We need our own self-driving disinfection robot. Our customers clean hospital wards and classrooms at night, and today someone walks a fogger from room to room and breathes the stuff. This one should drive itself and fill each room with a dry mist of dilute hydrogen peroxide, droplets under 10 µm so nothing gets wet. It carries 16 litres, puts out at least 1.5 litres an hour, works four hours on a charge and drives at 0.8 m/s. The mist should leave above 1.1 m, over beds and desks, but keep the robot under 1.5 m tall. It has to turn on the spot in a 600 mm aisle, climb 5° ramps and cross 10 mm door sills. Dry, no more than 60 kg, because two people lift it into a van.

The users aren't technicians. They refill it from a can, without tools, pouring below 0.9 m, and start it on a screen. A 10 N press on that screen mustn't rock an empty robot. Feet and bed wheels will hit the lower covers, so reckon on 100 N there. Anyone nearby must be able to stop both driving and misting by hand, whatever the software is doing. It gets wiped with wet cloths. Our existing dock touches the robot's rear with two contacts, 90 and 107 mm above the floor, and gives 29 V at 7 A.

We'll build 200 a year. Aim for a build cost under €6,000, with no more than €100,000 for all the tooling together. We're a small equipment builder with two people at the assembly bench and no lifting gear.

**Design reasoning**

**What it has to carry and push**

Sixteen litres on a dry robot of about 52 kg makes 68 kg, or 667 N. On a 5° ramp it pulls back with 667 × sin 5° = 58 N. The aisle matters more than the ramp. A robot that turns on the spot sweeps a circle set by its farthest point from the drive axle, so I want a round base with the driven wheels on its centre line. The base is 450 mm wide and its bumper leads by 6 mm, but the screen's lower corners reach farthest, 234 mm from the middle, so the sweep is about 468 mm. The same base with its drive axle 141 mm further back would sweep about 744 mm and miss the aisle.

**Where the water goes**

A tank at the top could feed by gravity and save the pump. But 16 kg at 1 m instead of 0.43 m would raise the filled robot's centre of gravity by about 130 mm, on a base only 450 mm wide. So the stack is: battery and drives in the base, tank just above, mist chamber at mid height, and an outlet head on top.

The tank is rotationally moulded HDPE with 4 mm walls, which suits peroxide and 200 a year. It is 220 × 330 × 284 mm outside and holds about 17 litres to the brim. The filler passes through the shelf above it and opens 697 mm over the floor, behind a rear door whose studs pull out of rubber sockets.

**Making dry mist**

A compressed-air nozzle would need a compressor on the same battery, and it would be noisy in a ward. I use bought 1.7 MHz ultrasonic heads of 24 W. I assume half a litre an hour from each. Three would just reach the target with nothing spare, so I fit four.

They need a steady depth of liquid. A small pump feeds the chamber from the tank, and a standpipe holds the level 31 mm over the discs and returns the excess. The chamber is a PP tube welded to a routed PP floor, with a bolted lid, so it needs no mould. A 50 m³/h blower sweeps the chamber and drives the mist up a 75 mm pipe to seven outlets at 1,309 mm. None of them faces the person at the screen. Each outlet's floor falls inward, so condensate runs back into the head.

**Six feet on an uneven floor**

Two driven wheels and four 50 mm twin castors can't all stay down if everything is rigid. Each wheel therefore hangs on a milled aluminium arm, pivoted 116 mm ahead of the axle and pressed down by a spring 50 mm behind it. The spring gives 97 N. At the tyre that is 97 × 166 / 116 = 139 N, and with the wheel's own weight about 160 N. The tyres thus carry half of the filled robot.

More spring would grip better, but it would take load off the castors, and they are what keeps the column upright. Empty, the castors keep 510 − 320 = 190 N. A push at screen height starts to nod the robot at about 190 × 122 / 1,148 = 20 N. The battery, 47 N at 100 mm behind the middle, takes 4 N off that. What is left still clears the 10 N screen press, so I stop there. A 10 mm anti-roll bar links the arms, so that the tyres' 310 mm track helps against a sideways push.

The hub motors drive directly. A geared motor could be smaller, but it adds a reducer that wears and can be heard at night. The ramp asks 58 × 0.07 / 2 = 2 N m a wheel against 5 N m rated. The 140 mm tyre needs 109 rpm for 0.8 m/s. Each hub runs on two 6002 bearings on a fixed, hollow stainless axle, through which the motor's leads leave.

**Seeing, touching and stopping**

The lidar looks out of an open slot from 240 to 264 mm. The column stands across it on four 16 mm steel posts. They, a cable duct and a drain pipe each cost a narrow blind strip. Sonars, a depth camera, a forward floor probe and five drop sensors cover what the lidar misses.

The robot drives at 0.8 m/s only with a clear metre ahead. Otherwise it creeps at 0.1 m/s. The bumper's switch opens after 1 mm and leaves 5 mm of stroke. With 130 N of braking grip the creeping robot needs about 3 mm, plus the time to react. On a damp floor, 78 N makes that 4.4 mm and leaves only 6 ms, so the stroke must grow or the creep slow down.

Two red mushroom-head emergency stops stand on the collar's rim, one in front beside the screen and one at the left rear. A flush cap that a second push releases isn't an ISO 13850 emergency stop, and a single one would be out of reach from the other side. These lock when pushed and are pulled to release. Their 40 mm heads rise 12 mm over the deck, on a yellow ground.

Each stop has two contacts, in series with the other's. One opens the feed of the relay coils, and the other opens the return of the holding and mist relays. Either one cuts drive and mist without software.

**Skins within the tooling money**

The column shells are about 750 mm tall. Injection moulds for them would eat the tooling budget, so I form them from ABS sheet over simple tools, like the bumper, collar and front door. Base panels, rear door and vent panel curve one way only. They are laser-cut flat and bent hot over a form, with no mould at all. The base skin is four panels, so one that is kicked in can be changed alone.

I spend injection moulds on four sculpted pieces: deck, screen housing, head neck and head cap. These get 2.5 mm walls and sides drafted by 1° or more. Small pieces such as the camera bezel and the base panels' lugs are printed in nylon powder.

Inside, steel plates and folded walls are laser-cut. The column frame is four 20 × 20 mm aluminium profiles between a 5 mm floor and a 3 mm top plate. A welded frame would need a jig and straightening. This one bolts together, and it then serves as the fixture on which the shells are bonded to their lugs.

**Keeping wires and water apart**

The main cable trunk climbs the left side, through a duct across the lidar slot. The pump and its hoses stay on the right. A drip tray under the tank reaches below tap, gauge and pump, and drains through the base to the floor.

**Putting it together and getting back in**

The base is built first: castors, arms, walls, bumper, battery, boards and lidar. The column frame goes on bare, so two people can lift it. Then come tray, shelf, chamber, tank and hoses, with a leak test before the top and the skins. For service the tank lifts 9 mm over its tray and slides out of the front doorway. The head cap twists off by 12° for rinsing.

**Check against the brief**

- 600 mm aisle: met, 468 mm sweep.
- Under 1.5 m tall, mist above 1.1 m: met, 1,360 and 1,309 mm.
- 60 kg dry: 52 kg is an estimate without the changes asked for below, to be weighed with them. The two who lift it also need handholds, which the model lacks.
- 16 litres: met, about 17 to the brim.
- 1.5 L/h and droplets under 10 µm: to be tested.
- Four hours: missed once the battery has aged. 25.2 V × 30 Ah = 756 Wh, over about 180 W, gives 4.2 h when new, which is to be tested, but 756 × 0.8 / 180 = 3.4 h when worn to 80%. It must be 45 Ah, and the wider base must make room for it: worn to 80%, and with about 20 W more to hold the new brakes off, 25.2 × 45 × 0.8 / 200 = 4.5 h.
- 0.8 m/s: met on level floor with a clear view. The motor's 100 W at 5 N m is 191 rpm, against 109.
- 5° ramp: dry grip met by calculation, damp grip and the empty robot's balance not shown. In the worse direction the tyres hold about 130 N dry and 78 N damp against 58 N. The driver limits starts to 0.2 m/s², so a damp one asks 58 + 68 × 0.2 = 72 N, plus the castors' rolling drag. Damp grip must be measured, and the start slowed to suit. The empty robot's uphill castors keep little load there, and driving up forwards takes 510 × sin 5° × 91 / 116 = 35 N off the four. Whether they lift is to be worked out for the wider base, then tested.
- 10 mm sill: missed. In reverse, grip gives 130 N, and that pull on arms pivoted 91 mm up moves 130 × 91 / 116 = 102 N from the tyres to the castors, half to each pair. A pair of 50 mm castors then carries about 170 + 51 = 221 N and needs 221 × 20 / 15 = 295 N. A 5 mm sill needs 221 × 15 / 20 = 166 N, so it is missed too. Castors of 125 mm need 221 × 34 / 52.5 = 143 N at 10 mm, and their longer trail would let it tip sooner. Could the buyer ramp the sills, at 5° or less?
- 10 N screen press: met by calculation, about 16 N, to be confirmed.
- 100 N on the lower covers: to be tested.
- Wet cloths: to be tested. A sponge seal round the lidar and a kerb under the deck keep drips off the boards.
- Refill: met, no tools, bowl rim at 723 mm against 900.
- Hand stop: met on level floor, by either of the two emergency stops. Missed on a ramp, where the stopped robot creeps for want of a brake.
- Dock: contact heights met, strips at 90 and 107 mm. A full charge isn't reached: seven cells need 7 × 4.2 = 29.4 V, and the diodes take some of the dock's 29 V. The hours above assume a full charge, so the charge it does reach must be measured, and the battery enlarged further if four hours aren't left.
- Cost and tooling: not costed, and I need both sums before release. Formed and bent skins, bought drives and sensors, and only four injection moulds serve them.

Weak spots that must go: there is no friction brake, so a stopped robot can be pushed and creeps on a ramp. Each drive wheel needs a spring-applied brake for more than the ramp's 2 N m, with a hand release. Where it can sit beside the hub motor is to be worked out. The bumper senses nothing in reverse, so its rear needs a pressure-sensing edge below the dock's contacts. How far that may stand out depends on the dock's face, which is to be measured. And less than 510 × 122 / 1,148 = 54 N at screen height can tip the empty robot, because its weight moves back as it nods, so staff must not lean on it. Someone will, so the base must widen within the aisle to set its castors farther out. How far, and with what ballast, is to be worked out and tested.

None of this is in the model that follows yet. I won't release it without the brakes, the rear edge, the wider base, the 45 Ah battery, a way over the sills, the handholds, a creep that stops within the bumper's stroke on a damp floor, and the sums for cost and tooling.

design.py (build123d, millimetres) builds the pieces and their assembly, and ends with product, the parts list, where each made piece names the folder of its shop programs. Its other words: bodies: what moves as one, the first standing still; joins: how the copies of a body hold; joints: a tree, each at 0 in the pose drawn; stops: copies that meet at the end of a range; followers: pushed along until they touch; rolls: how it runs on the floor; springs: their two ends; order: each copy with the way it comes from, and how far; show: about six seconds of the product at work; along: threaded on before the wire is fixed; carries: the load of its use; yearly: how many are made in a year; spec: the ratings, loads, sizes and flows of such a product; drives: what moves each axis; tools: tool points with their payload; harnesses: wires and cables with their ends, holds and runs, cut to length. Part 1 of 6:

FILE: design.py
"""Autonomous mist disinfection robot. The screen faces +y, the robot's right is +x, bearings round the body count from +x."""

import functools
import math

from build123d import *


LOW = (Align.CENTER, Align.CENTER, Align.MIN)
HIGH = (Align.CENTER, Align.CENTER, Align.MAX)
UP, DOWN, RIGHT, LEFT, FRONT, REAR = (0, 0, 1), (0, 0, -1), (1, 0, 0), (-1, 0, 0), (0, 1, 0), (0, -1, 0)
SIDES = (-1, 1)
AHEAD, ASTERN = 90, 270
CLEAR = {3: 3.4, 4: 4.5, 5: 5.5, 6: 6.6, 8: 8.5, 10: 10.5}
COUNTERSINK_D = 11.2  # ISO 10642 M5


def corners(x, y, about=(0, 0)):
    return [(about[0] + i * x, about[1] + j * y) for j in SIDES for i in SIDES]


def polar(r, angle):
    return r * math.cos(math.radians(angle)), r * math.sin(math.radians(angle))


# Base skin
WALL, GAP, DOOR_GAP, GLUE = 3, 0.8, 1.2, 0.15
BASE_R, SKIRT_Z, BASE_TOP = 225, 40, 240
BAND_LOW, BAND_HIGH, BUMPER_EDGE, FORM_DRAFT = 57, 88, 5, 1.1
BUMPER_LEAD, BUMPER_TRAVEL, BUMPER_GAP = 6, 6, 2  # the band's front half leads the skin, so a wall meets it first, and it gives rearward
SEAM_ANGLE = 32.5
SEAMS = (SEAM_ANGLE, 180 - SEAM_ANGLE, 180 + SEAM_ANGLE, -SEAM_ANGLE)
COVER_W, COVER_H, COVER_Z, COVER_HOOK = 24, 128, 151, 46
BRACKET_R, BRACKET_T, BRACKET_W, BRACKET_SCREWS, PANEL_LUG_STEP = 213, 2, 30, (200, 186), 18
HOOK_WINDOW, HOOK_W, HOOK_T, BARB = 12, 8, 1.2, 0.8
RECESS_Z, RECESS_SLOPE, CAMERA_Z, LENS_D, LENSES = 201, 2, 221, 14, (-25, 2, 23)
SONAR_W, SONAR_H, SONAR_Z, SONAR_ANGLES = 47, 23, 177, (0, 40, -40)
STRIP_W, STRIP_H, STRIP_T, STRIP_R, STRIP_ZS, CARRIER_R = 74, 11, 1.5, 224.8, (90, 107), 217
DOCK_EYE_W, DOCK_EYE_H, DOCK_EYE_Z = 6, 13, 137

# Column skin
RING_Z, RING_TOP, RING_BORE, RING_SCREW_R = 264, 287, 190, 200
COLUMN_R, COLUMN_Z, FLARE_Z, WAIST_Z, SEAM_Z, FLARE_EDGE, WAIST_BLEND = 206, 289, 304, 334, 1044, 10, 70
DOOR_HALF, DOOR_CORNER, DOOR_CHORD, DOOR_FOOT_HALF = 145, 28, 148, 171
FRONT_DOOR_TOP, HATCH_Z, VENT_TOP, REAR_DOOR_TOP = 642, 676, 962, 1017
VENT_ROWS, VENT_Z, VENT_PITCH, VENT_SLOT = 30, 702, 8, 4.5
VENT_COLUMNS = ((7.5, 27), (15, 20), (21, 17), (26.3, 14), (30.7, 11), (34.2, 8))  # bearing and length of the slots
LEVEL_W, LEVEL_H, LEVEL_Z, LEVEL_T, LEVEL_LAP = 44, 260, 499, 2, 6
GRIP_W, GRIP_H, GRIP_R, FRONT_GRIP_Z, REAR_GRIP_Z = 88, 31, 184, 345, 960
GRIP_HOOK = 10  # room for the fingertips behind the door
BOSS_ANGLES, BOSS_Z, BOSS_D, BOSS_FOOT_D, BOSS_R = (ASTERN - 33.5, ASTERN + 33.5), 392, 48, 53, 223
PROBE_D, FRONT_PROBE_Z = 22, 1008
PROBE, PROBE_DIP, PROBE_SETBACK, PROBE_RISE = (18, 14, 12), 45, 10, 11  # behind its window the front probe sees the floor from 0.45 to 2.4 m ahead
PROBE_EYE = Plane((0, COLUMN_R - PROBE_SETBACK, FRONT_PROBE_Z + PROBE_RISE), LEFT, (0, *polar(1, -PROBE_DIP)))
SENSOR_FLANGE, REAR_SENSOR_DEPTH = 3, 23
FLAP_ANGLE, FLAP_W, FLAP_H, FLAP_Z, FLAP_CORNER, LAMP_Z, LAMP_D = 204.7, 90, 45, 668, 6, 702, 4
STOP_D, SWITCH_HOLE, SWITCH_DEPTH, TAB_L, STOP_STEM, SONAR_DEPTH = 22, 22.3, 25, 6, 8, 14
STOP_BEZEL, STOP_FOOT = 16, 11  # the stem is guided above and below the panel, so the head can be pushed at its edge
SERVICE_R, FLAP_BACK, FLAP_PIVOT, FLAP_CATCH, FLAP_SWING, KNUCKLE_R = 184, 198, 31, -34, 90, 3.5
MASTER_AT, MASTER_D, MASTER_DEPTH, MASTER_POLE, RESET_AT, RESET_D, RESET_DEPTH = -8, 20, 24, 5.5, 15, 12, 12
FLAP_PIN_D, FLAP_PIN_L, MAGNET_D, MAGNET_T, MAGNET_GAP = 3, 12, 8, 3, 3  # the catch pulls with about 2 N
LAP_Z, LAP_H, LAP_W, LAP_T = 695, 660, 30, 2

# Collar, deck, screen and head
COLLAR_TOP, COLLAR_EDGE, LEDGE_Z, COLLAR_BORE = 1163, 5, 1066, 108
MOULD_WALL, DRAFT = 2.5, 1
DECK_R, DECK_TOP, DECK_EDGE, NOSE_HALF = 161, 1185, 5, 96
ARC_HALF, ARC_H, ARC_Z = 81, 10, 1170
STOP_ANGLES, STOP_R, STOP_TRAVEL, STOP_HEAD_D, STOP_HEAD_H = (227.7, 35), 182.5, 4, 40, 13  # at the left rear, and in front beside the screen
GRILLE_Y, GRILLE_PITCH, GRILLE_HOLE, GRILLE_COUNT, SPEAKER_PLATE_Y, SPEAKER_PLATE_HALF = 68, 4, 2, (15, 14), 14, 83
SCREEN_W, SCREEN_H, SCREEN_T, SCREEN_CORNER, SCREEN_LEAN = 214, 146, 19, 9, 16
HUMP_T, HUMP_H, HUMP_V, HUMP_BLEND, SCREEN_PORT_D = 29, 108, -4, 6, 50
SCREEN = Plane((0, 190, 1148), LEFT, (0, *polar(1, SCREEN_LEAN)))
FACET = SCREEN.offset(-HUMP_T)
SCREEN_PORT = (0, -24)
SCREEN_SCREWS = corners(50, 25, SCREEN_PORT)  # VESA 100 x 50
HEAD_Y, HEAD_R, NECK_Z, RIM_Z, RIM_TOP, HEAD_TOP = -88, 114, 1186.6, 1292, 1324, 1360
NECK = ((63, NECK_Z), (64.5, 1218), (71, 1241), (83, 1260), (100, 1279), (HEAD_R, RIM_Z - 1))
OUTLET_W, OUTLET_H, OUTLET_Z, OUTLET_WALL, OUTLET_RIM, OUTLET_PROUD = 31, 15, 1309, 1.2, 4.5, 1.5
OUTLET_SEAT = (OUTLET_W + 2 * OUTLET_WALL + 0.2, OUTLET_H + 2 * OUTLET_WALL + 0.2)
OUTLET_WINDOW = tuple(size + 3.2 for size in OUTLET_SEAT)
OUTLET_FALL, OUTLET_DRAIN = 1.5, (10, 4)
OUTLETS = [ASTERN + 36 * k for k in range(-3, 4)]
NECK_SCREWS, NECK_FEET, NECK_SEAL_T = ((0, -46), (-50, 12), (50, 12)), ((-29, 49), (29, 49)), 2.5
SPIGOT_L, NECK_DISH, HEAD_GROOVE, HEAD_RING, HEAD_RING_CORD = 18, 1, 219, 218, 3  # the sponge ring is stretched into its groove and squeezed by a third
GROOVE_Z, GROOVE_TOP, LIP_BORE, LAND_R = RIM_Z + 1.4, RIM_Z + 5, 107.8, HEAD_R - MOULD_WALL - 0.4
BAYONET_T, BAYONET_BORE, BAYONET_TURN, BAYONET_PLAY = 2, 101, 12, 0.3
CLAWS, CLAW_W, CLAW_T, CLAW_TOE, CLAW_TOP = (AHEAD, ASTERN - 54, ASTERN + 54), 14, 3, 105, RIM_Z + 24  # unevenly spaced, so the cap goes on one way only
RING_KEY, RING_KEY_R, RING_KEYS = (1.2, 6), LIP_BORE + 0.75, [a - BAYONET_TURN for a in CLAWS]  # keys on the neck centre and clock the bayonet ring
DECK_PROPS = [(s * 62, -100) for s in SIDES]
KERB_H, KERB_SEAT, KERB_LIP = 6, 3.5, 1.5

# Running gear
WHEEL_R, TYRE_W, TRACK = 70, 45, 310
CASTOR_D, CASTOR_W, CASTOR_TREAD, CASTOR_H, CASTOR_TRAIL, CASTOR_SEAT = 50, 48, 16.5, 61, 19, 3
CASTORS, CASTOR_SWEEP = corners(90, 141), 103
HUB_R, HUB_MOUTH, HUB_FLOOR, MAGNET_R, STACK = 58, -17, 16, 51, (-9, 11)
BEARING_D, BEARING_OD, BEARING_W, BEARING_SEATS = 15, 32, 9, (-19, HUB_FLOOR)  # 6002-2RS C3
AXLE_SEAL_D, AXLE_SEAL_W = 25, 5  # DIN 3760 shaft seal 15 x 25 x 5
HUB_COVER_T, HUB_THREAD, HUB_SCREWS = 4, 8, [polar(54.5, 60 * k) for k in range(6)]
AXLE_END, SHANK_D, AXLE_BORE, AXLE_BORE_END, AXLE_FLAT, FLAT_END = -57, 14.8, 8, 2, 6.5, -25
STATOR_BORE, STATOR_SEAT, STATOR_FLAT, LEAD_AT = 18, 3, 8, -3
STATOR_SEAT_D = STATOR_BORE + 0.04  # press fit in the stator's H7 bore
ARM_X, ARM_W, ARM_TOP, ARM_TAIL, TAIL_Z, PIVOT_Y, PIVOT_Z, PIVOT_BOSS, SWING = 114, 30, 110, -66, 92.5, 116, 91, 10, 5
CLAMP_SCREW, CLAMP_HALF, CLAMP_DEPTH, POST_PASS = 15, 22, 15, 17
FORK_GAP, FORK_IN, FORK_OUT, FORK_L, FORK_FLOOR, FORK_TOP, FORK_SCREW = 16.2, -30.2, 23.8, 24, 77, 103, 7
SPRING_Y, SPRING_OD, SPRING_WIRE, SPRING_COILS, SPRING_FITTED, SPRING_FREE = -50, 28, 2.5, 7, 60, 89  # 160 N at each tyre: half of the filled robot, and the castors keep a third of the empty one
ROLL_D, ROLL_BEND, ROLL_LEG, ROLL_Y, ROLL_Z, ROLL_RISE = 10, 20, 50, 77, 53, 17  # the anti-roll bar passes both springs' load to the tyre that the column leans toward
ROLL_BAR = Plane((0, ROLL_Y, ROLL_Z), LEFT, (0, *polar(1, 90 - ROLL_RISE)))  # its legs run along y
ROLL_MOUTH, ROLL_SOCKET, ROLL_SOCKET_D, ROLL_BUSH_D, ROLL_BUSH_L = 36, 19, 12.5, 14, 12  # behind the bush's seat, the leg's end slides in a smaller hole
SADDLE_X, SADDLE_W, SADDLE_L, SADDLE_SCREW, SADDLE_SINK = 68, 16, 32, 10, 2.5
PAD_D, DROOP_T, SLEEVE_D, SLEEVE_L, RUBBER_BORE, PIVOT_D, BUSH_OD = 24, 10, 20, 44.7, 10.6, 10, 12

# Chassis
PLATE_Z, PLATE_T, PLATE_R = CASTOR_H, 6, 214
PLATE_TOP = PLATE_Z + PLATE_T
CHASSIS_T, WALL_X, WALL_HALF, FOOT_X, LEDGE_X = 3, 75, 128, 98, 103
LID_Z = BASE_TOP - WALL
CHASSIS_TOP = LID_Z - CHASSIS_T
WALL_SCREWS = corners(90, 40) + corners(90, 88)
WALL_PORT_Z, PORT_D = 180, 40
POSTS, POST_D, POST_THREAD, TOMMY_D = corners(92, 112), 16, 12, 3
BUMPER_HANGERS, BUMPER_GUIDES = corners(198, 30), corners(24, 154)
BUMPER_POSTS = BUMPER_HANGERS + BUMPER_GUIDES
BUMPER_PIN_D, BUMPER_PIN_L, SLOT_SPARE = 5, 4, 1
GUIDE_SLOT_W, HANGER_SLOT_W = 5.6, 6.6  # the slots by the centre line guide the pan; the outer ones carry it and let it grow with heat
BUMPER_DROP = PLATE_Z - SKIRT_Z - BUMPER_PIN_L
STRIKER, STRIKER_X, STRIKER_Y, STRIKER_FOOT, STRIKER_HOLE = (14, 10, 38), 12, 200, 14, 4
STRIKER_BACK = STRIKER_Y - STRIKER[1] / 2
MICRO, MICRO_HOLES, MICRO_TIP, MICRO_TRAVEL, MICRO_SEAT = (27.8, 15.9, 10.3), ((-11.1, 5.15), (11.1, -5.15)), (-6.3, -9), 1.8, 2  # V3 microswitch, drawn pressed; it opens 1 further out
MICRO_AT, MICRO_Z = (-13, 194), PLATE_TOP + MICRO_SEAT
FINGER_FACE = MICRO_AT[1] + MICRO_TIP[1]
STRIKER_POSTS = ((MICRO_AT[0] + MICRO_TIP[0], FINGER_FACE - STRIKER[1] / 2), (STRIKER_X, STRIKER_Y))  # the finger behind the switch, and the post that the spring pushes
MICRO_SCREWS = [(MICRO_AT[0] + x, MICRO_AT[1] + y) for x, y in MICRO_HOLES]
RETURN_OD, RETURN_WIRE, RETURN_COILS, RETURN_FITTED, RETURN_FREE, RETURN_POCKET = 8, 0.7, 8, 20, 31, 3  # 7 N on the bumper
RETURN_SEAT = Vector(STRIKER_X, STRIKER_BACK + RETURN_POCKET - RETURN_FITTED, MICRO_Z + MICRO[2] / 2)
CLIFFS, CLIFF_D, CLIFF_L = ((-154, 131), (38, 197), (154, 131), (-45, -196), (45, -196)), 12, 30
LID_SCREWS = corners(120, 120)
BATTERY, BATTERY_Y, TRAY_T, TRAY_LIP = (140, 150, 100), -100, 1.5, 22
FOAM_T, PAD_T = 5, 3.5  # free and squeezed
BATTERY_Z = PLATE_TOP + TRAY_T + PAD_T
BRIDGE_Z, BRIDGE_T, BRIDGE_L, BRIDGE_LIP = BATTERY_Z + BATTERY[2] + PAD_T, 2, 120, 24
BRIDGE_SCREWS = [(s * 18, BRIDGE_Z + 15) for s in SIDES]
VESA = corners(37.5, 37.5)  # VESA 75
COMPUTER, DRIVER, DRIVER_Y = (120, 100, 36), (120, 80, 30), 105
DRIVER_SCREWS = [(0, DRIVER_Y + s * 47) for s in SIDES]
POWER_BOARD, POWER_BOARD_Y, POWER_BOARD_LIFT, BOARD_T, BOARD_MARGIN = (144, 120), 102, 50, 1.6, 5
TIE_H = 5
LIDAR_Y, LIDAR_Z, LIDAR_W, LIDAR_SCREWS, MOUNT_T, MOUNT_SCREW = 135, 219, 56, corners(20, 20), 2, 52
LIDAR_SEAL_W, LIDAR_SEAL_SET, LIDAR_SEAL_T = 8, 6, 4  # its width, free and squeezed
DUCT, DUCT_D, DUCT_WALL, DUCT_Z, DUCT_L = (-150, -52), 32, 2, 230, 55

# Column frame
FLOOR_Z, FLOOR_T, FLOOR_R = RING_Z + WALL, 5, 212
FLOOR_TOP = FLOOR_Z + FLOOR_T
PROFILE, UPRIGHT_X, UPRIGHT_Y, PROFILE_LIP, PROFILE_BORE, END_THREAD = 20, 130, 110, 1.6, 4.2, 16
UPRIGHTS = corners(UPRIGHT_X, UPRIGHT_Y)
FRAME_X, FRAME_Y = UPRIGHT_X - PROFILE / 2, UPRIGHT_Y + PROFILE / 2
SHELF_Z, SHELF_T, ANGLE_LEG, ANGLE_T, ANGLE_HOLE = 658, 3, 30, 5, 19
SHELF_TOP = SHELF_Z + SHELF_T
SHELF_SCREWS = corners(FRAME_X - ANGLE_HOLE, UPRIGHT_Y)
PILLARS, PILLAR_D, PILLAR_L = corners(110, 65), 14, 120
TOP_PLATE_TOP, TOP_PLATE_T, TOP_PLATE_R = COLLAR_TOP - WALL - PILLAR_L, 3, 200
TOP_PLATE_Z = TOP_PLATE_TOP - TOP_PLATE_T
UPRIGHT_L = TOP_PLATE_Z - FLOOR_TOP
TOP_PORTS = ((-140, -30), (-105, 15), (105, 0))
MIST_BOARD, MIST_BOARD_Y, MIST_BOARD_LIFT = (140, 110), 35, 10
REGULATOR, REGULATOR_AT, REGULATOR_EAR = (54, 74, 32), (80, -122), 32
REGULATOR_SCREWS = [(REGULATOR_AT[0] + s * REGULATOR_EAR, REGULATOR_AT[1]) for s in SIDES]
LUG_H, LUG_FACE, LUG_SEAT, LUG_HOLE, SOCKET_D, STUD_D = 20, 146, 5.5, 6, 12, 6
FRONT_DOOR_STUDS, VENT_STUDS, REAR_DOOR_STUDS, SHELL_STUD_Z = (400, 600), (712, 926), (730, 982), 450
REEDS = ((AHEAD + 8, 633), (ASTERN - 8, 686))
REED_R, REED_L = 194, 25

# Liquid and air
WET_Y = -22
TANK_W, TANK_L, TANK_H, TANK_CORNER, TANK_EDGE, TANK_WALL = 220, 330, 284, 90, 8, 4  # 16 litres and head room
DRIP_T, DRIP_H, DRIP_GAP, DRIP_NOSE, DRIP_WING, DIMPLE, DIMPLE_D, DIMPLE_H = 2, 28, 5, 52, (178, -74, -8), (0, -110), 30, 4  # the wing: its end, and its sides in y
DIMPLE_HOLE, DIMPLE_SINK = DIMPLE_D + 1, DIMPLE_D + 4
RIB_Y, RIB_L, SPILL, SPILL_D, SPILL_BORE, SPILL_L, SPILL_NOTCH = 66, 150, (115, -59), 12, 9, 234, 16
TANK_Z, TANK_LIFT = 292, 9  # lifted over the tray's rim, the tank slides out of the front door
TANK_TOP = TANK_Z + TANK_H
STRAP_Y, STRAP_W, STRAP_SINK, STRAP_SCREW_X = 10, 20, 3, 134
MANHOLE_Y, MANHOLE_D, TANK_LID_D, TANK_LID_T, TANK_SCREWS = 85, 76, 110, 10, [polar(48.5, 45 + 90 * k) for k in range(4)]
TANK_NECK_T, TANK_RING, TANK_CORD, TANK_RECESS, INSERT_HOLE, INSERT_DEPTH = 12, 78, 3, 2.4, 5, 10  # the O-ring is squeezed 20%
TANK_LID_Z = TANK_TOP + TANK_NECK_T
TANK_LID_TOP = TANK_LID_Z + TANK_LID_T
GASKET_T, GASKET_SET, SPACER_D, SPACER_WALL = 6, 4, 12, 2.5  # closed-cell EPDM sponge, squeezed by a third
PORT_THREAD, PORT_PITCH = 12, 1.5
OVERFLOW, DRAIN, CHAMBER_FLOAT, FEED = (20, -68), (-10, 4), (-32, -62), (68, 0)  # in the chamber
OVERFLOW_IN, DRAIN_IN, SUCTION, TANK_FLOAT = (OVERFLOW[0], -14), (-20, -16), (16, 20), (-18, 18)  # in the tank's lid
PIPE_D, PIPE_WALL, DIP_D, DIP_L, TAIL_H, TAIL_REACH, RUBBER_WALL, RUBBER_GRIP = 20, 2, 16, 276, 18, 36, 3, 18
TAP_BOSS_D, TAP_BOSS_L, TAP_SPIGOT_D, TAP_Z, TAP_ANGLE = 22, 12, 16, 19, 70
GAUGE_D, GAUGE_BORE, GAUGE_OUT, GAUGE_FOOT, GAUGE_POINTER, GAUGE_TRAVEL, GAUGE_CLIP_Z = 20, 17, 13, -15, 85, 246, 550  # the pointer runs up the window from 1 to 16 litres
FILLER_Y, FILLER_D, FILLER_BORE, FILLER_L, PIPE_SEAL_D, FUNNEL_D, FUNNEL_BORE, FUNNEL_H = -130, 40, 32, 96, 46, 54, 46, 36
BOWL_W, BOWL_L, BOWL_H, BOWL_Y = 144, 72, 28, -3
CHAMBER_R, CHAMBER_WALL, CHAMBER_H, CHAMBER_FLOOR_T, CHAMBER_LID_T, CHAMBER_PLATE_R = 90, 5, 118, 15, 12, 94
CHAMBER_Z = SHELF_TOP + CHAMBER_FLOOR_T
CHAMBER_LID_Z = CHAMBER_Z + CHAMBER_H + GASKET_SET
CHAMBER_TOP = CHAMBER_LID_Z + CHAMBER_LID_T
TIE_SCREWS, MIST_HEADS, BUNGS, BUNG_D = corners(70, 70), corners(50, 26), corners(62, 26), 14  # a head's plug passes its bung's hole
MIST_HEAD_D, MIST_HEAD_H, POCKET, POCKET_D, HEAD_CORD = 46, 35, 5, 49.3, 2
LIQUID_Z, STANDPIPE_L = 734, 93  # 31 over the discs, and 34 while the pump runs
RISER_Y, RISER_D, RISER_WALL, RISER_THROAT, RISER_L = -74, 75, 2, 66, 40
RISER_HOSE_Z, RISER_HOSE_L, HEAD_PIPE_L = 820, 165, 226  # the hose laps 25 at each end; with it and the blower's duct off, the chamber's lid comes out of the rear door
AIR_INLET, AIR_INLET_Y = (50, 26), 52
BAFFLE_W, BAFFLE_DROP, BAFFLE_L = 70, 34, 72
FILTER_W, FILTER_H, FILTER_Z, FILTER_BACK, FILTER_WALL, FILTER_DRAFT, FILTER_T = 216, 256, 819, 74, 2, 3, 10
BLOWER_X, BLOWER_Z, BLOWER_R, BLOWER_T, BLOWER_MOUTH, BLOWER_EYE = -20, 900, 48.5, 33, 57, 64
BLOWER_OUTLET_Z, BLOWER_EARS = BLOWER_Z - 52, ((-52, -20), (46, 31))  # 38 over the chamber's lid, whose baffle clears the wall at a lift of 32
BLOWER_CORNER, BOOT_WALL, BOOT_GRIP, BOOT_PLUG = 3, 2.5, 0.4, 10
PUMP_X, PUMP_SCREWS, HOSE_D, HOSE_BEND, ELBOW_H, ELBOW_REACH, HOSE_GRIP = 148, ((-25, 45), (25, 45)), 8, 35, 15, 22, 12
PUMP_Y, PUMP_L, VALVE_DROP, VALVE_COIL, VALVE_OUTLET = -38, 80, 28, 55, 26
VALVE_NUT_H, VALVE_CORD, VALVE_SPARE = 7, 2, 2  # the valve is turned to face its hose, then locked by the nut, which squeezes the O-ring 25% on a plain land of the stud


# Shapes and places that many pieces share


def at(origin, z=UP, x=None):
    return Plane(origin, x or ((0, 1, 0) if abs(z[0]) > 0.99 else (1, 0, 0)), z).location


def facing(angle, r, z, across=0):
    """The plane that looks outward at a bearing: x runs round the body, y up."""
    x = Vector(*polar(1, angle + 90))
    return Plane(Vector(*polar(r, angle), z) + x * across, x, (*polar(1, angle), 0))


def lean(height, angle=DRAFT):
    return height * math.tan(math.radians(angle))


def turned(*profile):
    with BuildPart() as part:
        with BuildSketch(Plane.XZ):
            Polygon(*profile, align=None)
        revolve(axis=Axis.Z)
    return part.part


def tube(outer, bore, length, z=0):
    return turned((bore / 2, z), (outer / 2, z), (outer / 2, z + length), (bore / 2, z + length))


def holes(places, d):
    """Round holes in the sketch that is being drawn."""
    with Locations(*places):
        Circle(d / 2, mode=Mode.SUBTRACT)


def socket(place, w, h, depth=6):
    """The mouth of a connector in the unit that is being built."""
    with Locations(place):
        Box(w, h, depth, align=HIGH, mode=Mode.SUBTRACT)


def oval(plane, w, h, depth):
    with BuildPart() as part:
        with BuildSketch(plane):
            SlotOverall(max(w, h), min(w, h), rotation=90 * (h > w))
        extrude(amount=depth)
    return part.part


def pane(plane, w, h, corner, depth, taper=0):
    with BuildPart() as part:
        with BuildSketch(plane):
            RectangleRounded(w, h, corner)
        extrude(amount=depth, taper=taper)
    return part.part


def curved(r, thickness, keep, *cuts):
    """Sheet bent to radius r about z, on the +x side: what lies in keep, less the cuts, with edges square to the sheet."""
    arc = Edge.make_three_point_arc(polar(r, -75), (r, 0), polar(r, 75)).moved(Pos(0, 0, -400))
    face = (Face.extrude(arc, (0, 0, 1800)) & keep).faces()[0]
    if cuts:
        face = (face - list(cuts)).faces().sort_by(SortBy.AREA)[-1]
    return Solid.thicken(face, -math.copysign(thickness, face.normal_at().X))


def folded(plane, line, thickness, width, radius=None):
    """A strip with square bends, whose middle follows the line; it stands width / 2 to each side of the plane."""
    radius, line = radius or thickness, [Vector(p) for p in line]
    ways = [(b - a).normalized() for a, b in zip(line, line[1:])]
    lefts = [Vector(-w.Y, w.X) * thickness / 2 for w in ways]
    shifts = [lefts[0], *(a + b for a, b in zip(lefts, lefts[1:])), lefts[-1]]
    with BuildPart() as part:
        with BuildSketch(plane) as section:
            Polygon(*[p - s for p, s in zip(line, shifts)], *[p + s for p, s in zip(line, shifts)][::-1], align=None)
            for k in range(1, len(line) - 1):
                inward = shifts[k] * ways[k - 1].cross(ways[k]).Z
                fillet(section.vertices().sort_by_distance(line[k] + inward)[0], radius)
                fillet(section.vertices().sort_by_distance(line[k] - inward)[0], radius + thickness)
        extrude(amount=width / 2, both=True)
    return part.part


def hooks(root, seat, sheet):
    """Two snap arms with release ramps that run along -x from root through a square window in a sheet at seat, and two ribs that bear on it."""
    edge, catch, rise = HOOK_WINDOW / 2 - 0.2, seat - sheet + 0.1, BARB + 0.2
    with BuildPart() as part:
        with BuildSketch():
            Polygon((root, edge - HOOK_T), (root, edge), (catch, edge), (catch - rise, edge + rise), (catch - 4, edge - 0.2), (catch - 4, edge - HOOK_T), align=None)
            mirror(about=Plane.XZ)
        extrude(amount=HOOK_W / 2, both=True)
        with Locations(*[((root + seat) / 2, 0, s * (HOOK_WINDOW / 2 + 2)) for s in SIDES]):
            Box(root - seat, HOOK_WINDOW, 1.5)
    return part.part


# Base skin


def band(y):
    """Height of the bumper's top edge."""
    return BAND_LOW + (BAND_HIGH - BAND_LOW) * (1 - (y / BASE_R) ** 2) ** 2


def above_band(lift):
    with BuildPart() as part:
        with BuildSketch(Plane.YZ):
            with BuildLine():
                edge = Spline(*[(y, band(y) + lift) for y in range(-240, 241, 20)])
                Polyline(edge @ 1, (240, BASE_TOP), (-240, BASE_TOP), edge @ 0)
            make_face()
        extrude(amount=BASE_R + 20, both=True)
    return part.part


def pan(floor, rim, top, inset=0, lead=0):
    """A drafted round pan that is as wide as the base at the height rim; its front half stands ahead by lead."""
    foot, mouth = (BASE_R - inset + lean(z - rim, FORM_DRAFT) for z in (floor + inset, top))
    with BuildSketch(Plane.XZ) as half:
        Polygon((0, floor + inset), (foot, floor + inset), (mouth, top), (0, top), align=None)
        fillet(half.vertices().sort_by_distance((foot, floor, 0))[0], BUMPER_EDGE - inset)
    with BuildPart() as part:
        revolve(half.sketch, -Axis.Z, 180 if lead else 360)
        if lead:
            extrude(part.faces().sort_by(Axis.Y)[-1], lead / 2)
            mirror(about=Plane.XZ.offset(-lead / 2))
    return part.part


def bumper_openings():
    with BuildSketch() as openings, Locations((0, BUMPER_TRAVEL / 2)):
        with Locations(*CASTORS):
            SlotCenterToCenter(BUMPER_TRAVEL, CASTOR_SWEEP, rotation=90)
        with Locations(*[(s * (TRACK / 2 + 2), 0) for s in SIDES]):
            RectangleRounded(TYRE_W + 14, 2 * WHEEL_R + 10, 8)
        with Locations(*CLIFFS):
            SlotCenterToCenter(BUMPER_TRAVEL, CLIFF_D + 4, rotation=90)
        with Locations(*wet([SPILL])), Locations((0, -SPILL_NOTCH / 2)):  # the spill pipe's notch runs into the castor's opening
            SlotCenterToCenter(BUMPER_TRAVEL + SPILL_NOTCH, SPILL_NOTCH, rotation=90)
    return openings.sketch


def bumper_slots():
    with BuildSketch() as slots:  # their front ends stop the stroke; at rest the striker stops on the switch's seat
        for posts, width in ((BUMPER_GUIDES, GUIDE_SLOT_W), (BUMPER_HANGERS, HANGER_SLOT_W)):
            with Locations(*posts), Locations((0, (BUMPER_TRAVEL - SLOT_SPARE) / 2)):
                SlotOverall(BUMPER_PIN_D + BUMPER_TRAVEL + SLOT_SPARE, width, rotation=90)
    return slots.sketch


def make_bumper():
    with BuildPart() as bumper:
        add(pan(SKIRT_Z, BAND_LOW + 10, BAND_HIGH + 5, lead=BUMPER_LEAD))
        add(pan(SKIRT_Z, BAND_LOW + 10, BAND_HIGH + 10, WALL, BUMPER_LEAD), mode=Mode.SUBTRACT)
        add(above_band(0), mode=Mode.SUBTRACT)
        with BuildSketch(Plane.XY.offset(SKIRT_Z)):
            add(bumper_openings())
            add(bumper_slots())
            with Locations(*STRIKER_POSTS):
                Circle(STRIKER_HOLE / 2)
        extrude(amount=2 * WALL, mode=Mode.SUBTRACT)
    return bumper.part


def make_bumper_striker():  # its finger holds the switch closed, and leaves it on contact
    finger, spring_post = (Vector(p) for p in STRIKER_POSTS)
    with BuildPart() as striker:
        with BuildSketch(Plane.XY.offset(SKIRT_Z + WALL)):
            with Locations((finger + spring_post) / 2):
                RectangleRounded(spring_post.X - finger.X + STRIKER[0], spring_post.Y - finger.Y + STRIKER[1], 1)
        extrude(amount=STRIKER_FOOT)
        with BuildSketch(Plane.XY.offset(SKIRT_Z + WALL)):
            with Locations(*STRIKER_POSTS):
                RectangleRounded(*STRIKER[:2], 1)
        extrude(amount=STRIKER[2])
        chamfer(striker.edges().group_by(Axis.Z)[-1], 0.8)
        with Locations(at((RETURN_SEAT.X, STRIKER_BACK, RETURN_SEAT.Z), REAR)):
            Hole(RETURN_OD / 2 + 0.3, RETURN_POCKET)
        with Locations(*[(x, y, SKIRT_Z + WALL) for x, y in STRIKER_POSTS]):
            Hole(1.4, 12)
    return striker.part


def make_switch_seat():
    left, right, back, front = MICRO_AT[0] - MICRO[0] / 2 - 1, MICRO_AT[0] + MICRO[0] / 2 + 1, RETURN_SEAT.Y - 5, MICRO_AT[1] + MICRO[1] / 2 + 1
    arm = STRIKER_X + RETURN_OD / 2 + 1
    with BuildPart() as seat:
        with BuildSketch(Plane.XY.offset(PLATE_TOP)):
            Polygon((left, FINGER_FACE), (right - 10, FINGER_FACE), (right - 10, back), (arm, back), (arm, FINGER_FACE), (right, FINGER_FACE), (right, front), (left, front), align=None)
        extrude(amount=MICRO_SEAT)
        with Locations(at(RETURN_SEAT, FRONT)):
            Box(RETURN_OD + 2, MICRO[2], RETURN_SEAT.Y - back, align=HIGH)
            Cone(RETURN_OD / 2 - RETURN_WIRE - 0.2, 2.5, 8, align=LOW)
        with Locations(*[(x, y, MICRO_Z) for x, y in MICRO_SCREWS]):
            Hole(CLEAR[3] / 2)
    return seat.part


def make_bumper_spring():
    return tube(RETURN_OD, RETURN_OD - 2 * RETURN_WIRE, RETURN_FITTED)


def base_panel(bearing, half, *cuts):
    """The panel that is fitted at a bearing, drawn about +x."""
    seams = [pane(facing(s * half, BASE_R - 10, COVER_Z), GAP / 2, 300, 0.1, 20) for s in SIDES]
    windows = [oval(facing(s * half, BASE_R - 10, COVER_Z), COVER_W, COVER_H, 20) for s in SIDES]
    return curved(BASE_R, WALL, above_band(BUMPER_GAP).rotate(Axis.Z, -bearing), *seams, *windows, *cuts)


def recess():
    """What the slanted camera face takes off the base, seen from ahead."""
    with BuildPart() as part:
        with BuildSketch(facing(0, BASE_R - 60, RECESS_Z + RECESS_SLOPE * BASE_R)):
            Ellipse(BASE_R, RECESS_SLOPE * BASE_R)
        extrude(amount=70)
    return part.part


def make_front_panel():
    return base_panel(AHEAD, 90 - SEAM_ANGLE, recess(), *[oval(facing(a, BASE_R - 10, SONAR_Z), SONAR_W, SONAR_H, 20) for a in SONAR_ANGLES])


def make_rear_panel():
    strips = [pane(facing(0, BASE_R - 10, z), STRIP_W + 1, STRIP_H + GAP, 1.4, 20) for z in STRIP_ZS]
    return base_panel(ASTERN, 90 - SEAM_ANGLE, *strips, oval(facing(0, BASE_R - 10, DOCK_EYE_Z), DOCK_EYE_W, DOCK_EYE_H, 20))


def make_side_panel():
    return base_panel(0, SEAM_ANGLE)


def make_panel_lug():
    with BuildPart() as lug:
        with BuildSketch():
            Polygon((BRACKET_R, -8), (BRACKET_R + 2.5, -8), (BRACKET_R + 2.5, 14), (BASE_R, 14), (BASE_R, 40), (BRACKET_R + 3, 40), (BRACKET_R + 6, 19), (BRACKET_R, 17), align=None)
            Circle(BASE_R - WALL, mode=Mode.INTERSECT)
        extrude(amount=11, both=True)
        with BuildSketch(Plane.YZ):
            Circle(CLEAR[4] / 2)
        extrude(amount=BASE_R, mode=Mode.SUBTRACT)
    return lug.part


def make_seam_cover():
    with BuildPart() as cover:
        add(curved(BASE_R, 2, oval(facing(0, BASE_R - 10, 0), COVER_W - 2 * GAP, COVER_H - 2 * GAP, 20)))
        for s in SIDES:
            add(hooks(BASE_R - 1, BRACKET_R, BRACKET_T).moved(Pos(0, 0, s * COVER_HOOK)))
    return cover.part


BEZEL = Plane((BASE_R - 0.5 - (CAMERA_Z - RECESS_Z) / RECESS_SLOPE, 0, CAMERA_Z), FRONT, (RECESS_SLOPE, 0, 1))
CAMERA = (70, 20, 22)


def make_camera_bezel():
    with BuildPart() as bezel:
        add(curved(BASE_R, 26, recess(), Solid.make_box(300, 400, 900, Plane((0, -200, BASE_TOP)))))
        with Locations(BEZEL.location):
            Box(172, 80, WALL, align=HIGH, mode=Mode.INTERSECT)
        with BuildSketch(BEZEL.offset(-1)):  # cheeks for the camera
            with GridLocations(CAMERA[0] + WALL, 0, 2, 1):
                Rectangle(WALL, 12)
        extrude(amount=-19)
        with BuildSketch(BEZEL):
            with Locations(*[(u, 0) for u in LENSES]):
                Circle(LENS_D / 2)
        extrude(amount=-WALL, mode=Mode.SUBTRACT)
        with Locations(BEZEL.location * at((0, 0, -WALL - CAMERA[2] / 2), RIGHT)):
            Cylinder(CLEAR[3] / 2, CAMERA[0] + 4 * WALL, mode=Mode.SUBTRACT)
    return bezel.part


def make_charging_strip():
    return curved(STRIP_R, STRIP_T, pane(facing(0, BASE_R - 10, 0), STRIP_W, STRIP_H, 1, 20))


def make_contact_carrier():
    with BuildPart() as carrier:
        add(pane(facing(0, CARRIER_R, sum(STRIP_ZS) / 2), STRIP_W, 42, 3, 10) & tube(2 * (BASE_R - WALL - GLUE), 100, BASE_TOP))
        for z in STRIP_ZS:
            add(pane(facing(0, CARRIER_R, z), STRIP_W - 2, STRIP_H - 0.4, 1, 10) & tube(2 * (STRIP_R - STRIP_T), 100, BASE_TOP))
            with Locations(facing(0, STRIP_R - STRIP_T, z).location):
                CounterBoreHole(CLEAR[4] / 2, 3.25, 1.5)
    return carrier.part


def round_lidar(gap):
    with BuildSketch() as outline:
        RectangleRounded(LIDAR_W + 2 * gap, LIDAR_W + 2 * gap, 6 + gap)
    return outline.sketch


def make_lidar_seal():  # self-adhesive closed-cell EPDM sponge
    squeeze = (LIDAR_SEAL_W - LIDAR_SEAL_SET) / 2
    with BuildPart() as seal:
        with BuildSketch():
            add(round_lidar(LIDAR_SEAL_SET + squeeze))
            add(round_lidar(-squeeze), mode=Mode.SUBTRACT)
        extrude(amount=LIDAR_SEAL_T)
    return seal.part


def slot_floor(r, chord, lidar_gap):
    with BuildSketch() as plan:
        Circle(r)
        split(bisect_by=Plane.XZ.offset(-chord))
        with Locations((0, LIDAR_Y)):
            add(round_lidar(lidar_gap), mode=Mode.SUBTRACT)
        holes([DUCT], DUCT_D + 2)
        holes(wet([SPILL]), SPILL_D + 2)
    return plan.sketch


def make_base_lid():
    with BuildPart() as lid:
        with BuildSketch():
            add(slot_floor(BASE_R - WALL - 0.4, 201, LIDAR_SEAL_SET))
            holes(POSTS, POST_D + 1)
            holes(LID_SCREWS + MOUNT_SCREWS, CLEAR[3])
        extrude(amount=WALL)
    return lid.part


# Column skin


def make_light_ring():
    with BuildPart() as ring:
        add(pan(RING_Z, RING_TOP, RING_TOP))
        add(pan(RING_Z, RING_TOP, RING_TOP + 5, WALL), mode=Mode.SUBTRACT)
        with BuildSketch(Plane.XY.offset(RING_Z)):
            Circle(RING_BORE)
            with PolarLocations(RING_SCREW_R, 4):
                Circle(CLEAR[4] / 2)
        extrude(amount=WALL, mode=Mode.SUBTRACT)
    return ring.part


def column(inset=0, bottom=COLUMN_Z, top=SEAM_Z):
    shift = inset * math.tan(math.atan2(BASE_R - COLUMN_R, WAIST_Z - FLARE_Z) / 2)
    flare, waist = (BASE_R - inset, FLARE_Z - shift), (COLUMN_R - inset, WAIST_Z - shift)
    with BuildPart() as part:
        with BuildSketch(Plane.XZ) as side:
            Polygon((0, bottom), (flare[0], bottom), flare, waist, (waist[0], top), (0, top), align=None)
            fillet(side.vertices().sort_by_distance((*waist, 0))[0], WAIST_BLEND + inset)
            fillet(side.vertices().sort_by_distance((*flare, 0))[0], FLARE_EDGE - inset)
        revolve(axis=Axis.Z)
    return part.part


def column_skin(bearing, chord, top=SEAM_Z):
    with BuildPart() as skin:
        add(column(top=top))
        add(column(WALL, COLUMN_Z - 1, top + 1), mode=Mode.SUBTRACT)
        split(bisect_by=facing(bearing, chord, 0))
    return skin.part


def hatch(top, less=0):
    with BuildSketch() as outline:
        with Locations((0, (HATCH_Z + top) / 2)):
            RectangleRounded(2 * (DOOR_HALF - less), top - HATCH_Z - 2 * less, DOOR_CORNER - less)
    return outline.sketch


def doorway():
    side = [(DOOR_FOOT_HALF, COLUMN_Z - 20), (DOOR_FOOT_HALF, FLARE_Z), (DOOR_HALF, WAIST_Z), (DOOR_HALF, FRONT_DOOR_TOP)]
    with BuildSketch() as outline:
        Polygon(*side, *[(-x, z) for x, z in side[::-1]], align=None)
        for z, radius in ((FLARE_Z, FLARE_EDGE + 2), (WAIST_Z, WAIST_BLEND - 15), (FRONT_DOOR_TOP, DOOR_CORNER)):
            fillet(outline.vertices().filter_by_position(Axis.Y, z - 0.1, z + 0.1), radius)
    return outline.sketch


def outward(outline, bearing):
    """An outline seen from a bearing, carried through the skin on that side."""
    with BuildPart() as part:
        with BuildSketch(facing(bearing, 100, 0)):
            add(outline)
        extrude(amount=BASE_R)
    return part.part


def make_front_shell():
    with BuildPart() as shell:
        add(column_skin(AHEAD, GAP / 2))
        add(outward(hatch(VENT_TOP), AHEAD), mode=Mode.SUBTRACT)
        add(outward(doorway(), AHEAD), mode=Mode.SUBTRACT)
        with Locations(facing(AHEAD, COLUMN_R, FRONT_PROBE_Z).location):
            Cylinder(PROBE_D / 2, 20, mode=Mode.SUBTRACT)
    return shell.part


def make_rear_shell():
    with BuildPart() as shell:
        add(column_skin(ASTERN, GAP / 2))
        add(outward(hatch(REAR_DOOR_TOP), ASTERN), mode=Mode.SUBTRACT)
        add(pane(facing(FLAP_ANGLE, COLUMN_R - 20, FLAP_Z), FLAP_W, FLAP_H, FLAP_CORNER, 30), mode=Mode.SUBTRACT)
        with Locations(*[facing(a, COLUMN_R, BOSS_Z).location for a in BOSS_ANGLES]):
            Cylinder(PROBE_D / 2, 20, mode=Mode.SUBTRACT)
        with Locations(facing(FLAP_ANGLE, COLUMN_R, LAMP_Z).location):
            Cylinder(LAMP_D / 2, 20, mode=Mode.SUBTRACT)
    return shell.part


def door_windows():
    with BuildSketch() as windows:
        with Locations((0, LEVEL_Z)):
            SlotOverall(LEVEL_H, LEVEL_W, rotation=90)
        with Locations((0, FRONT_GRIP_Z)):
            SlotOverall(GRIP_W, GRIP_H)
    return windows.sketch


def door_corners():
    """The two scraps that round the front door's top."""
    with BuildSketch() as scraps:
        with Locations((DOOR_HALF - DOOR_CORNER, FRONT_DOOR_TOP - DOOR_CORNER)):
            Rectangle(2 * DOOR_CORNER, 2 * DOOR_CORNER, align=Align.MIN)
            Circle(DOOR_CORNER - DOOR_GAP, mode=Mode.SUBTRACT)
        mirror(about=Plane.YZ)
    return scraps.sketch


def make_front_door():
    with BuildPart() as door:
        add(column_skin(AHEAD, DOOR_CHORD, FRONT_DOOR_TOP - DOOR_GAP))
        add(outward(door_corners(), AHEAD), mode=Mode.SUBTRACT)
        add(outward(door_windows(), AHEAD), mode=Mode.SUBTRACT)
    return door.part


def make_rear_door():
    return curved(COLUMN_R, WALL, outward(hatch(REAR_DOOR_TOP, DOOR_GAP), 0), oval(facing(0, GRIP_R, REAR_GRIP_Z), GRIP_W, GRIP_H, 40))


def make_vent_panel():
    row = [oval(facing(s * a, COLUMN_R - 10, VENT_Z), length, VENT_SLOT, 20) for a, length in VENT_COLUMNS for s in SIDES]
    return curved(COLUMN_R, WALL, outward(hatch(VENT_TOP, DOOR_GAP), 0), *[slot.moved(Pos(0, 0, k * VENT_PITCH)) for slot in row for k in range(VENT_ROWS)])


def make_level_window():
    return curved(COLUMN_R - WALL, LEVEL_T, oval(facing(0, GRIP_R, LEVEL_Z), LEVEL_W + 2 * LEVEL_LAP, LEVEL_H + 2 * LEVEL_LAP, 40))


def finger_cup(z):
    with BuildPart() as cup:
        add(pane(facing(AHEAD, GRIP_R - 1.5, z), GRIP_W + 4, GRIP_H + GRIP_HOOK + 4, GRIP_H / 2 + 2, 50))
        add(pane(facing(AHEAD, GRIP_R, z), GRIP_W - 1, GRIP_H + GRIP_HOOK - 1, GRIP_H / 2 - 0.5, 50), mode=Mode.SUBTRACT)
        add(column(WALL), mode=Mode.INTERSECT)
    return cup.part


def make_front_finger_cup():
    return finger_cup(FRONT_GRIP_Z - GRIP_HOOK / 2)


def make_rear_finger_cup():
    return finger_cup(REAR_GRIP_Z + GRIP_HOOK / 2)


def make_lap_strip():
    return curved(COLUMN_R - WALL, LAP_T, pane(facing(0, GRIP_R, LAP_Z), LAP_W, LAP_H, 3, 40))


def make_shell_lug():
    with BuildPart() as lug:
        with BuildSketch():
            with Locations((FRAME_X, FRAME_Y)):
                Rectangle(40, LUG_FACE - FRAME_Y, align=Align.MIN)
            Circle(COLUMN_R - WALL - GLUE, mode=Mode.INTERSECT)
        extrude(amount=LUG_H / 2, both=True)
        with Locations(at((UPRIGHT_X, LUG_FACE, 0), FRONT)):
            CounterBoreHole(LUG_HOLE / 2, SOCKET_D / 2, LUG_FACE - FRAME_Y - LUG_SEAT)
    return lug.part


def make_door_stud():  # its bead snaps in behind the rubber socket
    with BuildPart() as stud:
        with Locations(at((UPRIGHT_X, LUG_FACE, 0), FRONT)):
            Box(14, 20, 20, align=LOW)
            add(turned((0, 0), (STUD_D / 2 - 0.3, 0), (STUD_D / 2 - 0.3, -8.5), (STUD_D / 2 + 0.3, -9.7), (STUD_D / 2 - 0.8, -13), (0, -13)))
        Cylinder(COLUMN_R - WALL, 40, mode=Mode.INTERSECT)
    return stud.part


def make_sensor_boss():
    foot, step = COLUMN_R - 5, COLUMN_R + 5
    with BuildPart() as boss:
        with BuildSketch() as side:
            Polygon((foot, PROBE_D / 2), (BOSS_R, PROBE_D / 2), (BOSS_R, BOSS_D / 2), (step + 1.2, BOSS_D / 2), (step + 1.2, BOSS_D / 2 - GAP), (step, BOSS_D / 2 - GAP),
                    (step, BOSS_FOOT_D / 2), (foot, BOSS_FOOT_D / 2), (foot, BOSS_D / 2 - 2), (BOSS_R - 2, BOSS_D / 2 - 2), (BOSS_R - 2, PROBE_D / 2 + 1.5), (foot, PROBE_D / 2 + 1.5), align=None)
            fillet(side.vertices().sort_by_distance((BOSS_R, BOSS_D / 2, 0))[0], 2)
        revolve(axis=Axis.X)
        with Locations(Rot(0, 0, 180)):
            Cylinder(COLUMN_R, 100, mode=Mode.SUBTRACT)
    return boss.part


def make_probe_window():  # white acrylic that passes infrared
    with BuildPart() as window:
        Cylinder(PROBE_D / 2 - GLUE, WALL, align=LOW)
    return window.part


def make_probe_holder():  # it aims the probe and keeps stray light off the window
    with BuildPart() as holder:
        add(pane(facing(AHEAD, COLUMN_R - 22, FRONT_PROBE_Z + 7), PROBE_D + 6, PROBE_D + 22, 2, 22))
        split(bisect_by=PROBE_EYE.offset(2 - PROBE[2]))
        add(tube(2 * (COLUMN_R - WALL), 100, SEAM_Z), mode=Mode.INTERSECT)
        with Locations(PROBE_EYE.location):
            Box(PROBE[0] + 2 * GLUE, PROBE[1] + 2 * GLUE, PROBE[2], align=HIGH, mode=Mode.SUBTRACT)
        with BuildPart(mode=Mode.SUBTRACT):
            add(pane(facing(AHEAD, COLUMN_R - 20, FRONT_PROBE_Z + 3), PROBE[0] - 2, PROBE_D + 6, 1, 20))
            split(bisect_by=PROBE_EYE)
    return holder.part

def flap_holes(magnet_looks, sunk, pin_play, pin_depth, height):
    """The catch magnet's seat and the holes for the two pins, in the piece that is being built."""
    with Locations(at((FLAP_BACK, FLAP_CATCH, 0), magnet_looks)):
        Hole(MAGNET_D / 2 + 0.15, MAGNET_T + sunk)
    with Locations(*[at((FLAP_BACK, FLAP_PIVOT, s * height / 2), (0, 0, s)) for s in SIDES]):
        Hole((FLAP_PIN_D + pin_play) / 2, pin_depth)


def make_service_box():
    with BuildPart() as box:
        add(pane(facing(0, SERVICE_R - 2, 0), FLAP_W + 2 * WALL, FLAP_H + 2 * WALL, FLAP_CORNER + WALL, 30))
        add(pane(facing(0, SERVICE_R, 0), FLAP_W + 1, FLAP_H - 1, FLAP_CORNER - 2, 30), mode=Mode.SUBTRACT)
        Cylinder(COLUMN_R - WALL, 100, mode=Mode.INTERSECT)
        for across, d in ((MASTER_AT, MASTER_D), (RESET_AT, RESET_D)):
            with Locations(facing(0, SERVICE_R, 0, across).location):
                Hole(d / 2 + 0.15, 2)
        with Locations(facing(0, SERVICE_R, MASTER_D / 2, MASTER_AT).location):  # a key stops the master switch turning
            Box(2.6, 1.6, 2, align=HIGH)
        with Locations(facing(0, SERVICE_R, 0, FLAP_CATCH).location):
            Cylinder(MAGNET_D / 2 + 2, FLAP_BACK - SERVICE_R, align=LOW)
        with Locations((SERVICE_R, FLAP_PIVOT)):  # the open flap's short end lands flat on it
            Box(FLAP_BACK - SERVICE_R - KNUCKLE_R - 1, 8, FLAP_H, align=(Align.MIN, Align.MAX, Align.CENTER))
        flap_holes(RIGHT, MAGNET_GAP, 0.2, FLAP_PIN_L, FLAP_H + 2 * WALL)
    return box.part


def make_side_flap():  # a push on its short end swings it open
    with BuildPart() as flap:
        add(pane(facing(0, FLAP_BACK, 0), FLAP_W - 2 * GAP, FLAP_H - 2 * GAP, FLAP_CORNER - GAP, 10))
        Cylinder(COLUMN_R, FLAP_H, rotation=(0, 0, 180), mode=Mode.INTERSECT)
        with Locations((FLAP_BACK, FLAP_PIVOT)):
            Cylinder(KNUCKLE_R, FLAP_H - 2 * GAP)
        flap_holes(LEFT, 0, 0.4, FLAP_PIN_L - WALL, FLAP_H - 2 * GAP)
    return flap.part


# Collar, deck, screen and head


def collar_body(inset=0, bottom=SEAM_Z + GAP):
    facet, top = FACET.offset(-inset), COLLAR_TOP - inset
    face_y = lambda z: facet.origin.Y - lean(z - facet.origin.Z, SCREEN_LEAN)
    with BuildPart() as body:
        with Locations(Location((0, 0, bottom), (0, 0, ASTERN))):  # the side leans in by the forming draft
            Cone(COLUMN_R - inset - lean(bottom - SEAM_Z, FORM_DRAFT), COLUMN_R - inset - lean(top - SEAM_Z, FORM_DRAFT), top - bottom, align=LOW)
        with BuildSketch(Plane.YZ) as notch:
            ledge = LEDGE_Z - inset
            Polygon((face_y(ledge), ledge), (BASE_R, ledge), (BASE_R, DECK_TOP), (face_y(DECK_TOP), DECK_TOP), align=None)
            fillet(notch.vertices().sort_by_distance((face_y(ledge), ledge, 0))[0], 8 + inset)
        extrude(amount=BASE_R, both=True, mode=Mode.SUBTRACT)
        side = body.faces().filter_by(GeomType.CONE)[0]
        rim = [e for e in side.edges() if e.bounding_box().min.Z > bottom + 1]
        fillet(rim + body.faces().sort_by(Axis.Z)[-1].edges().filter_by(GeomType.LINE), COLLAR_EDGE - inset)
    return body.part


def collar_opening(grown=0):
    with BuildSketch() as opening:
        Circle(COLLAR_BORE + grown)
        with Locations((0, HEAD_Y)):
            RectangleRounded(100 + 2 * grown, 80 + 2 * grown, 20 + grown)
        fillet([v for v in opening.vertices() if abs(math.hypot(v.X, v.Y) - COLLAR_BORE - grown) < 0.01 and v.Y < -1], 10 - grown)
    return opening.sketch


def make_collar_kerb():  # solvent-welded round the opening: what gets under the deck runs off the collar's edge
    with BuildPart() as kerb:
        with BuildSketch():
            add(collar_opening(KERB_SEAT))
            add(collar_opening(-KERB_LIP), mode=Mode.SUBTRACT)
        extrude(amount=KERB_H)
    return kerb.part


def make_collar():
    with BuildPart() as collar:
        add(collar_body())
        add(collar_body(WALL, SEAM_Z), mode=Mode.SUBTRACT)
        with BuildSketch(Plane.XY.offset(COLLAR_TOP)):
            add(collar_opening())
            with Locations(*PILLARS):
                Circle(CLEAR[5] / 2)
            with Locations(*[polar(STOP_R, a) for a in STOP_ANGLES]):
                Circle(SWITCH_HOLE / 2)
        extrude(amount=-WALL, mode=Mode.SUBTRACT)
        with BuildSketch(FACET):
            add(screen_holes())
        extrude(amount=-WALL, mode=Mode.SUBTRACT)
    return collar.part


def deck_body(inset=0, bottom=COLLAR_TOP):
    height = DECK_TOP - inset - bottom
    with BuildPart() as body:
        with Locations(Location((0, 0, bottom), (0, 0, AHEAD))):
            Cone(DECK_R - inset + lean(height), DECK_R - inset, height, align=LOW)
        fillet(body.edges().sort_by(Axis.Z)[-1], DECK_EDGE - inset)
        with BuildSketch(Plane.XY.offset(bottom)):
            with Locations((0, DECK_R)):
                Rectangle(2 * (NOSE_HALF - inset), 140)
        extrude(amount=height, taper=DRAFT)
        split(bisect_by=FACET.offset(-0.3 - inset), keep=Keep.BOTTOM)
    return body.part


def make_deck():
    with BuildPart() as deck:
        add(deck_body())
        add(deck_body(MOULD_WALL, COLLAR_TOP - 1), mode=Mode.SUBTRACT)
        with BuildSketch(Plane.YZ) as arcs:
            with Locations((0, COLLAR_TOP - 1)):
                Trapezoid(2 * ARC_HALF + 1.6, ARC_Z + ARC_H / 2 - COLLAR_TOP + 1, 87, align=(Align.CENTER, Align.MIN))
            fillet(arcs.vertices().group_by(Axis.Y)[-1], ARC_H / 2 - 0.5)
        extrude(amount=BASE_R, both=True, mode=Mode.SUBTRACT)
        with BuildSketch(Plane.XY.offset(DECK_TOP)):
            with Locations((0, RISER_Y)):
                Circle(RISER_D / 2 + 1)
            with Locations((0, GRILLE_Y)):
                Circle(22)
            with Locations(*[(x, y + HEAD_Y) for x, y in NECK_SCREWS]):
                Circle(2)
        extrude(amount=-MOULD_WALL, mode=Mode.SUBTRACT)
        height = DECK_TOP - MOULD_WALL - COLLAR_TOP
        for x, y in PILLARS + DECK_PROPS:
            add(turned((3, 0), (5, 0), (5.2, height), (2.8, height), (3, 8)).moved(Pos(x, y, COLLAR_TOP)))
    return deck.part


def make_deck_lens():
    return curved(DECK_R, WALL, oval(facing(0, 100, ARC_Z), 2 * ARC_HALF, ARC_H, 80))


def make_speaker_plate():
    nose = FACET.origin.Y - lean(DECK_TOP + 2.5 - FACET.origin.Z, SCREEN_LEAN) - 0.3
    with BuildPart() as plate:
        with BuildSketch() as plan:
            Polygon((-SPEAKER_PLATE_HALF, SPEAKER_PLATE_Y), (SPEAKER_PLATE_HALF, SPEAKER_PLATE_Y), (NOSE_HALF, nose), (-NOSE_HALF, nose), align=None)
            fillet(plan.vertices().group_by(Axis.Y)[0], 12)
            with Locations((0, GRILLE_Y)), GridLocations(GRILLE_PITCH, GRILLE_PITCH, *GRILLE_COUNT):
                Circle(GRILLE_HOLE / 2, mode=Mode.SUBTRACT)
        extrude(amount=2.5)
    return plate.part


def make_stop_label():  # yellow ground round the bezel, on the rim that the deck leaves free
    with BuildPart() as label:
        with BuildSketch():
            Rectangle(70, 40)
            with Locations((0, -STOP_R)):
                Circle(COLUMN_R - 8, mode=Mode.INTERSECT)
                Circle(DECK_R + 1.5, mode=Mode.SUBTRACT)
            Circle(STOP_D / 2 + 2.5, mode=Mode.SUBTRACT)
        extrude(amount=GLUE)
    return label.part


def screen_holes():
    with BuildSketch() as pattern:
        with Locations(SCREEN_PORT):
            Circle(SCREEN_PORT_D / 2)
        with Locations(*SCREEN_SCREWS):
            Circle(CLEAR[4] / 2)
    return pattern.sketch
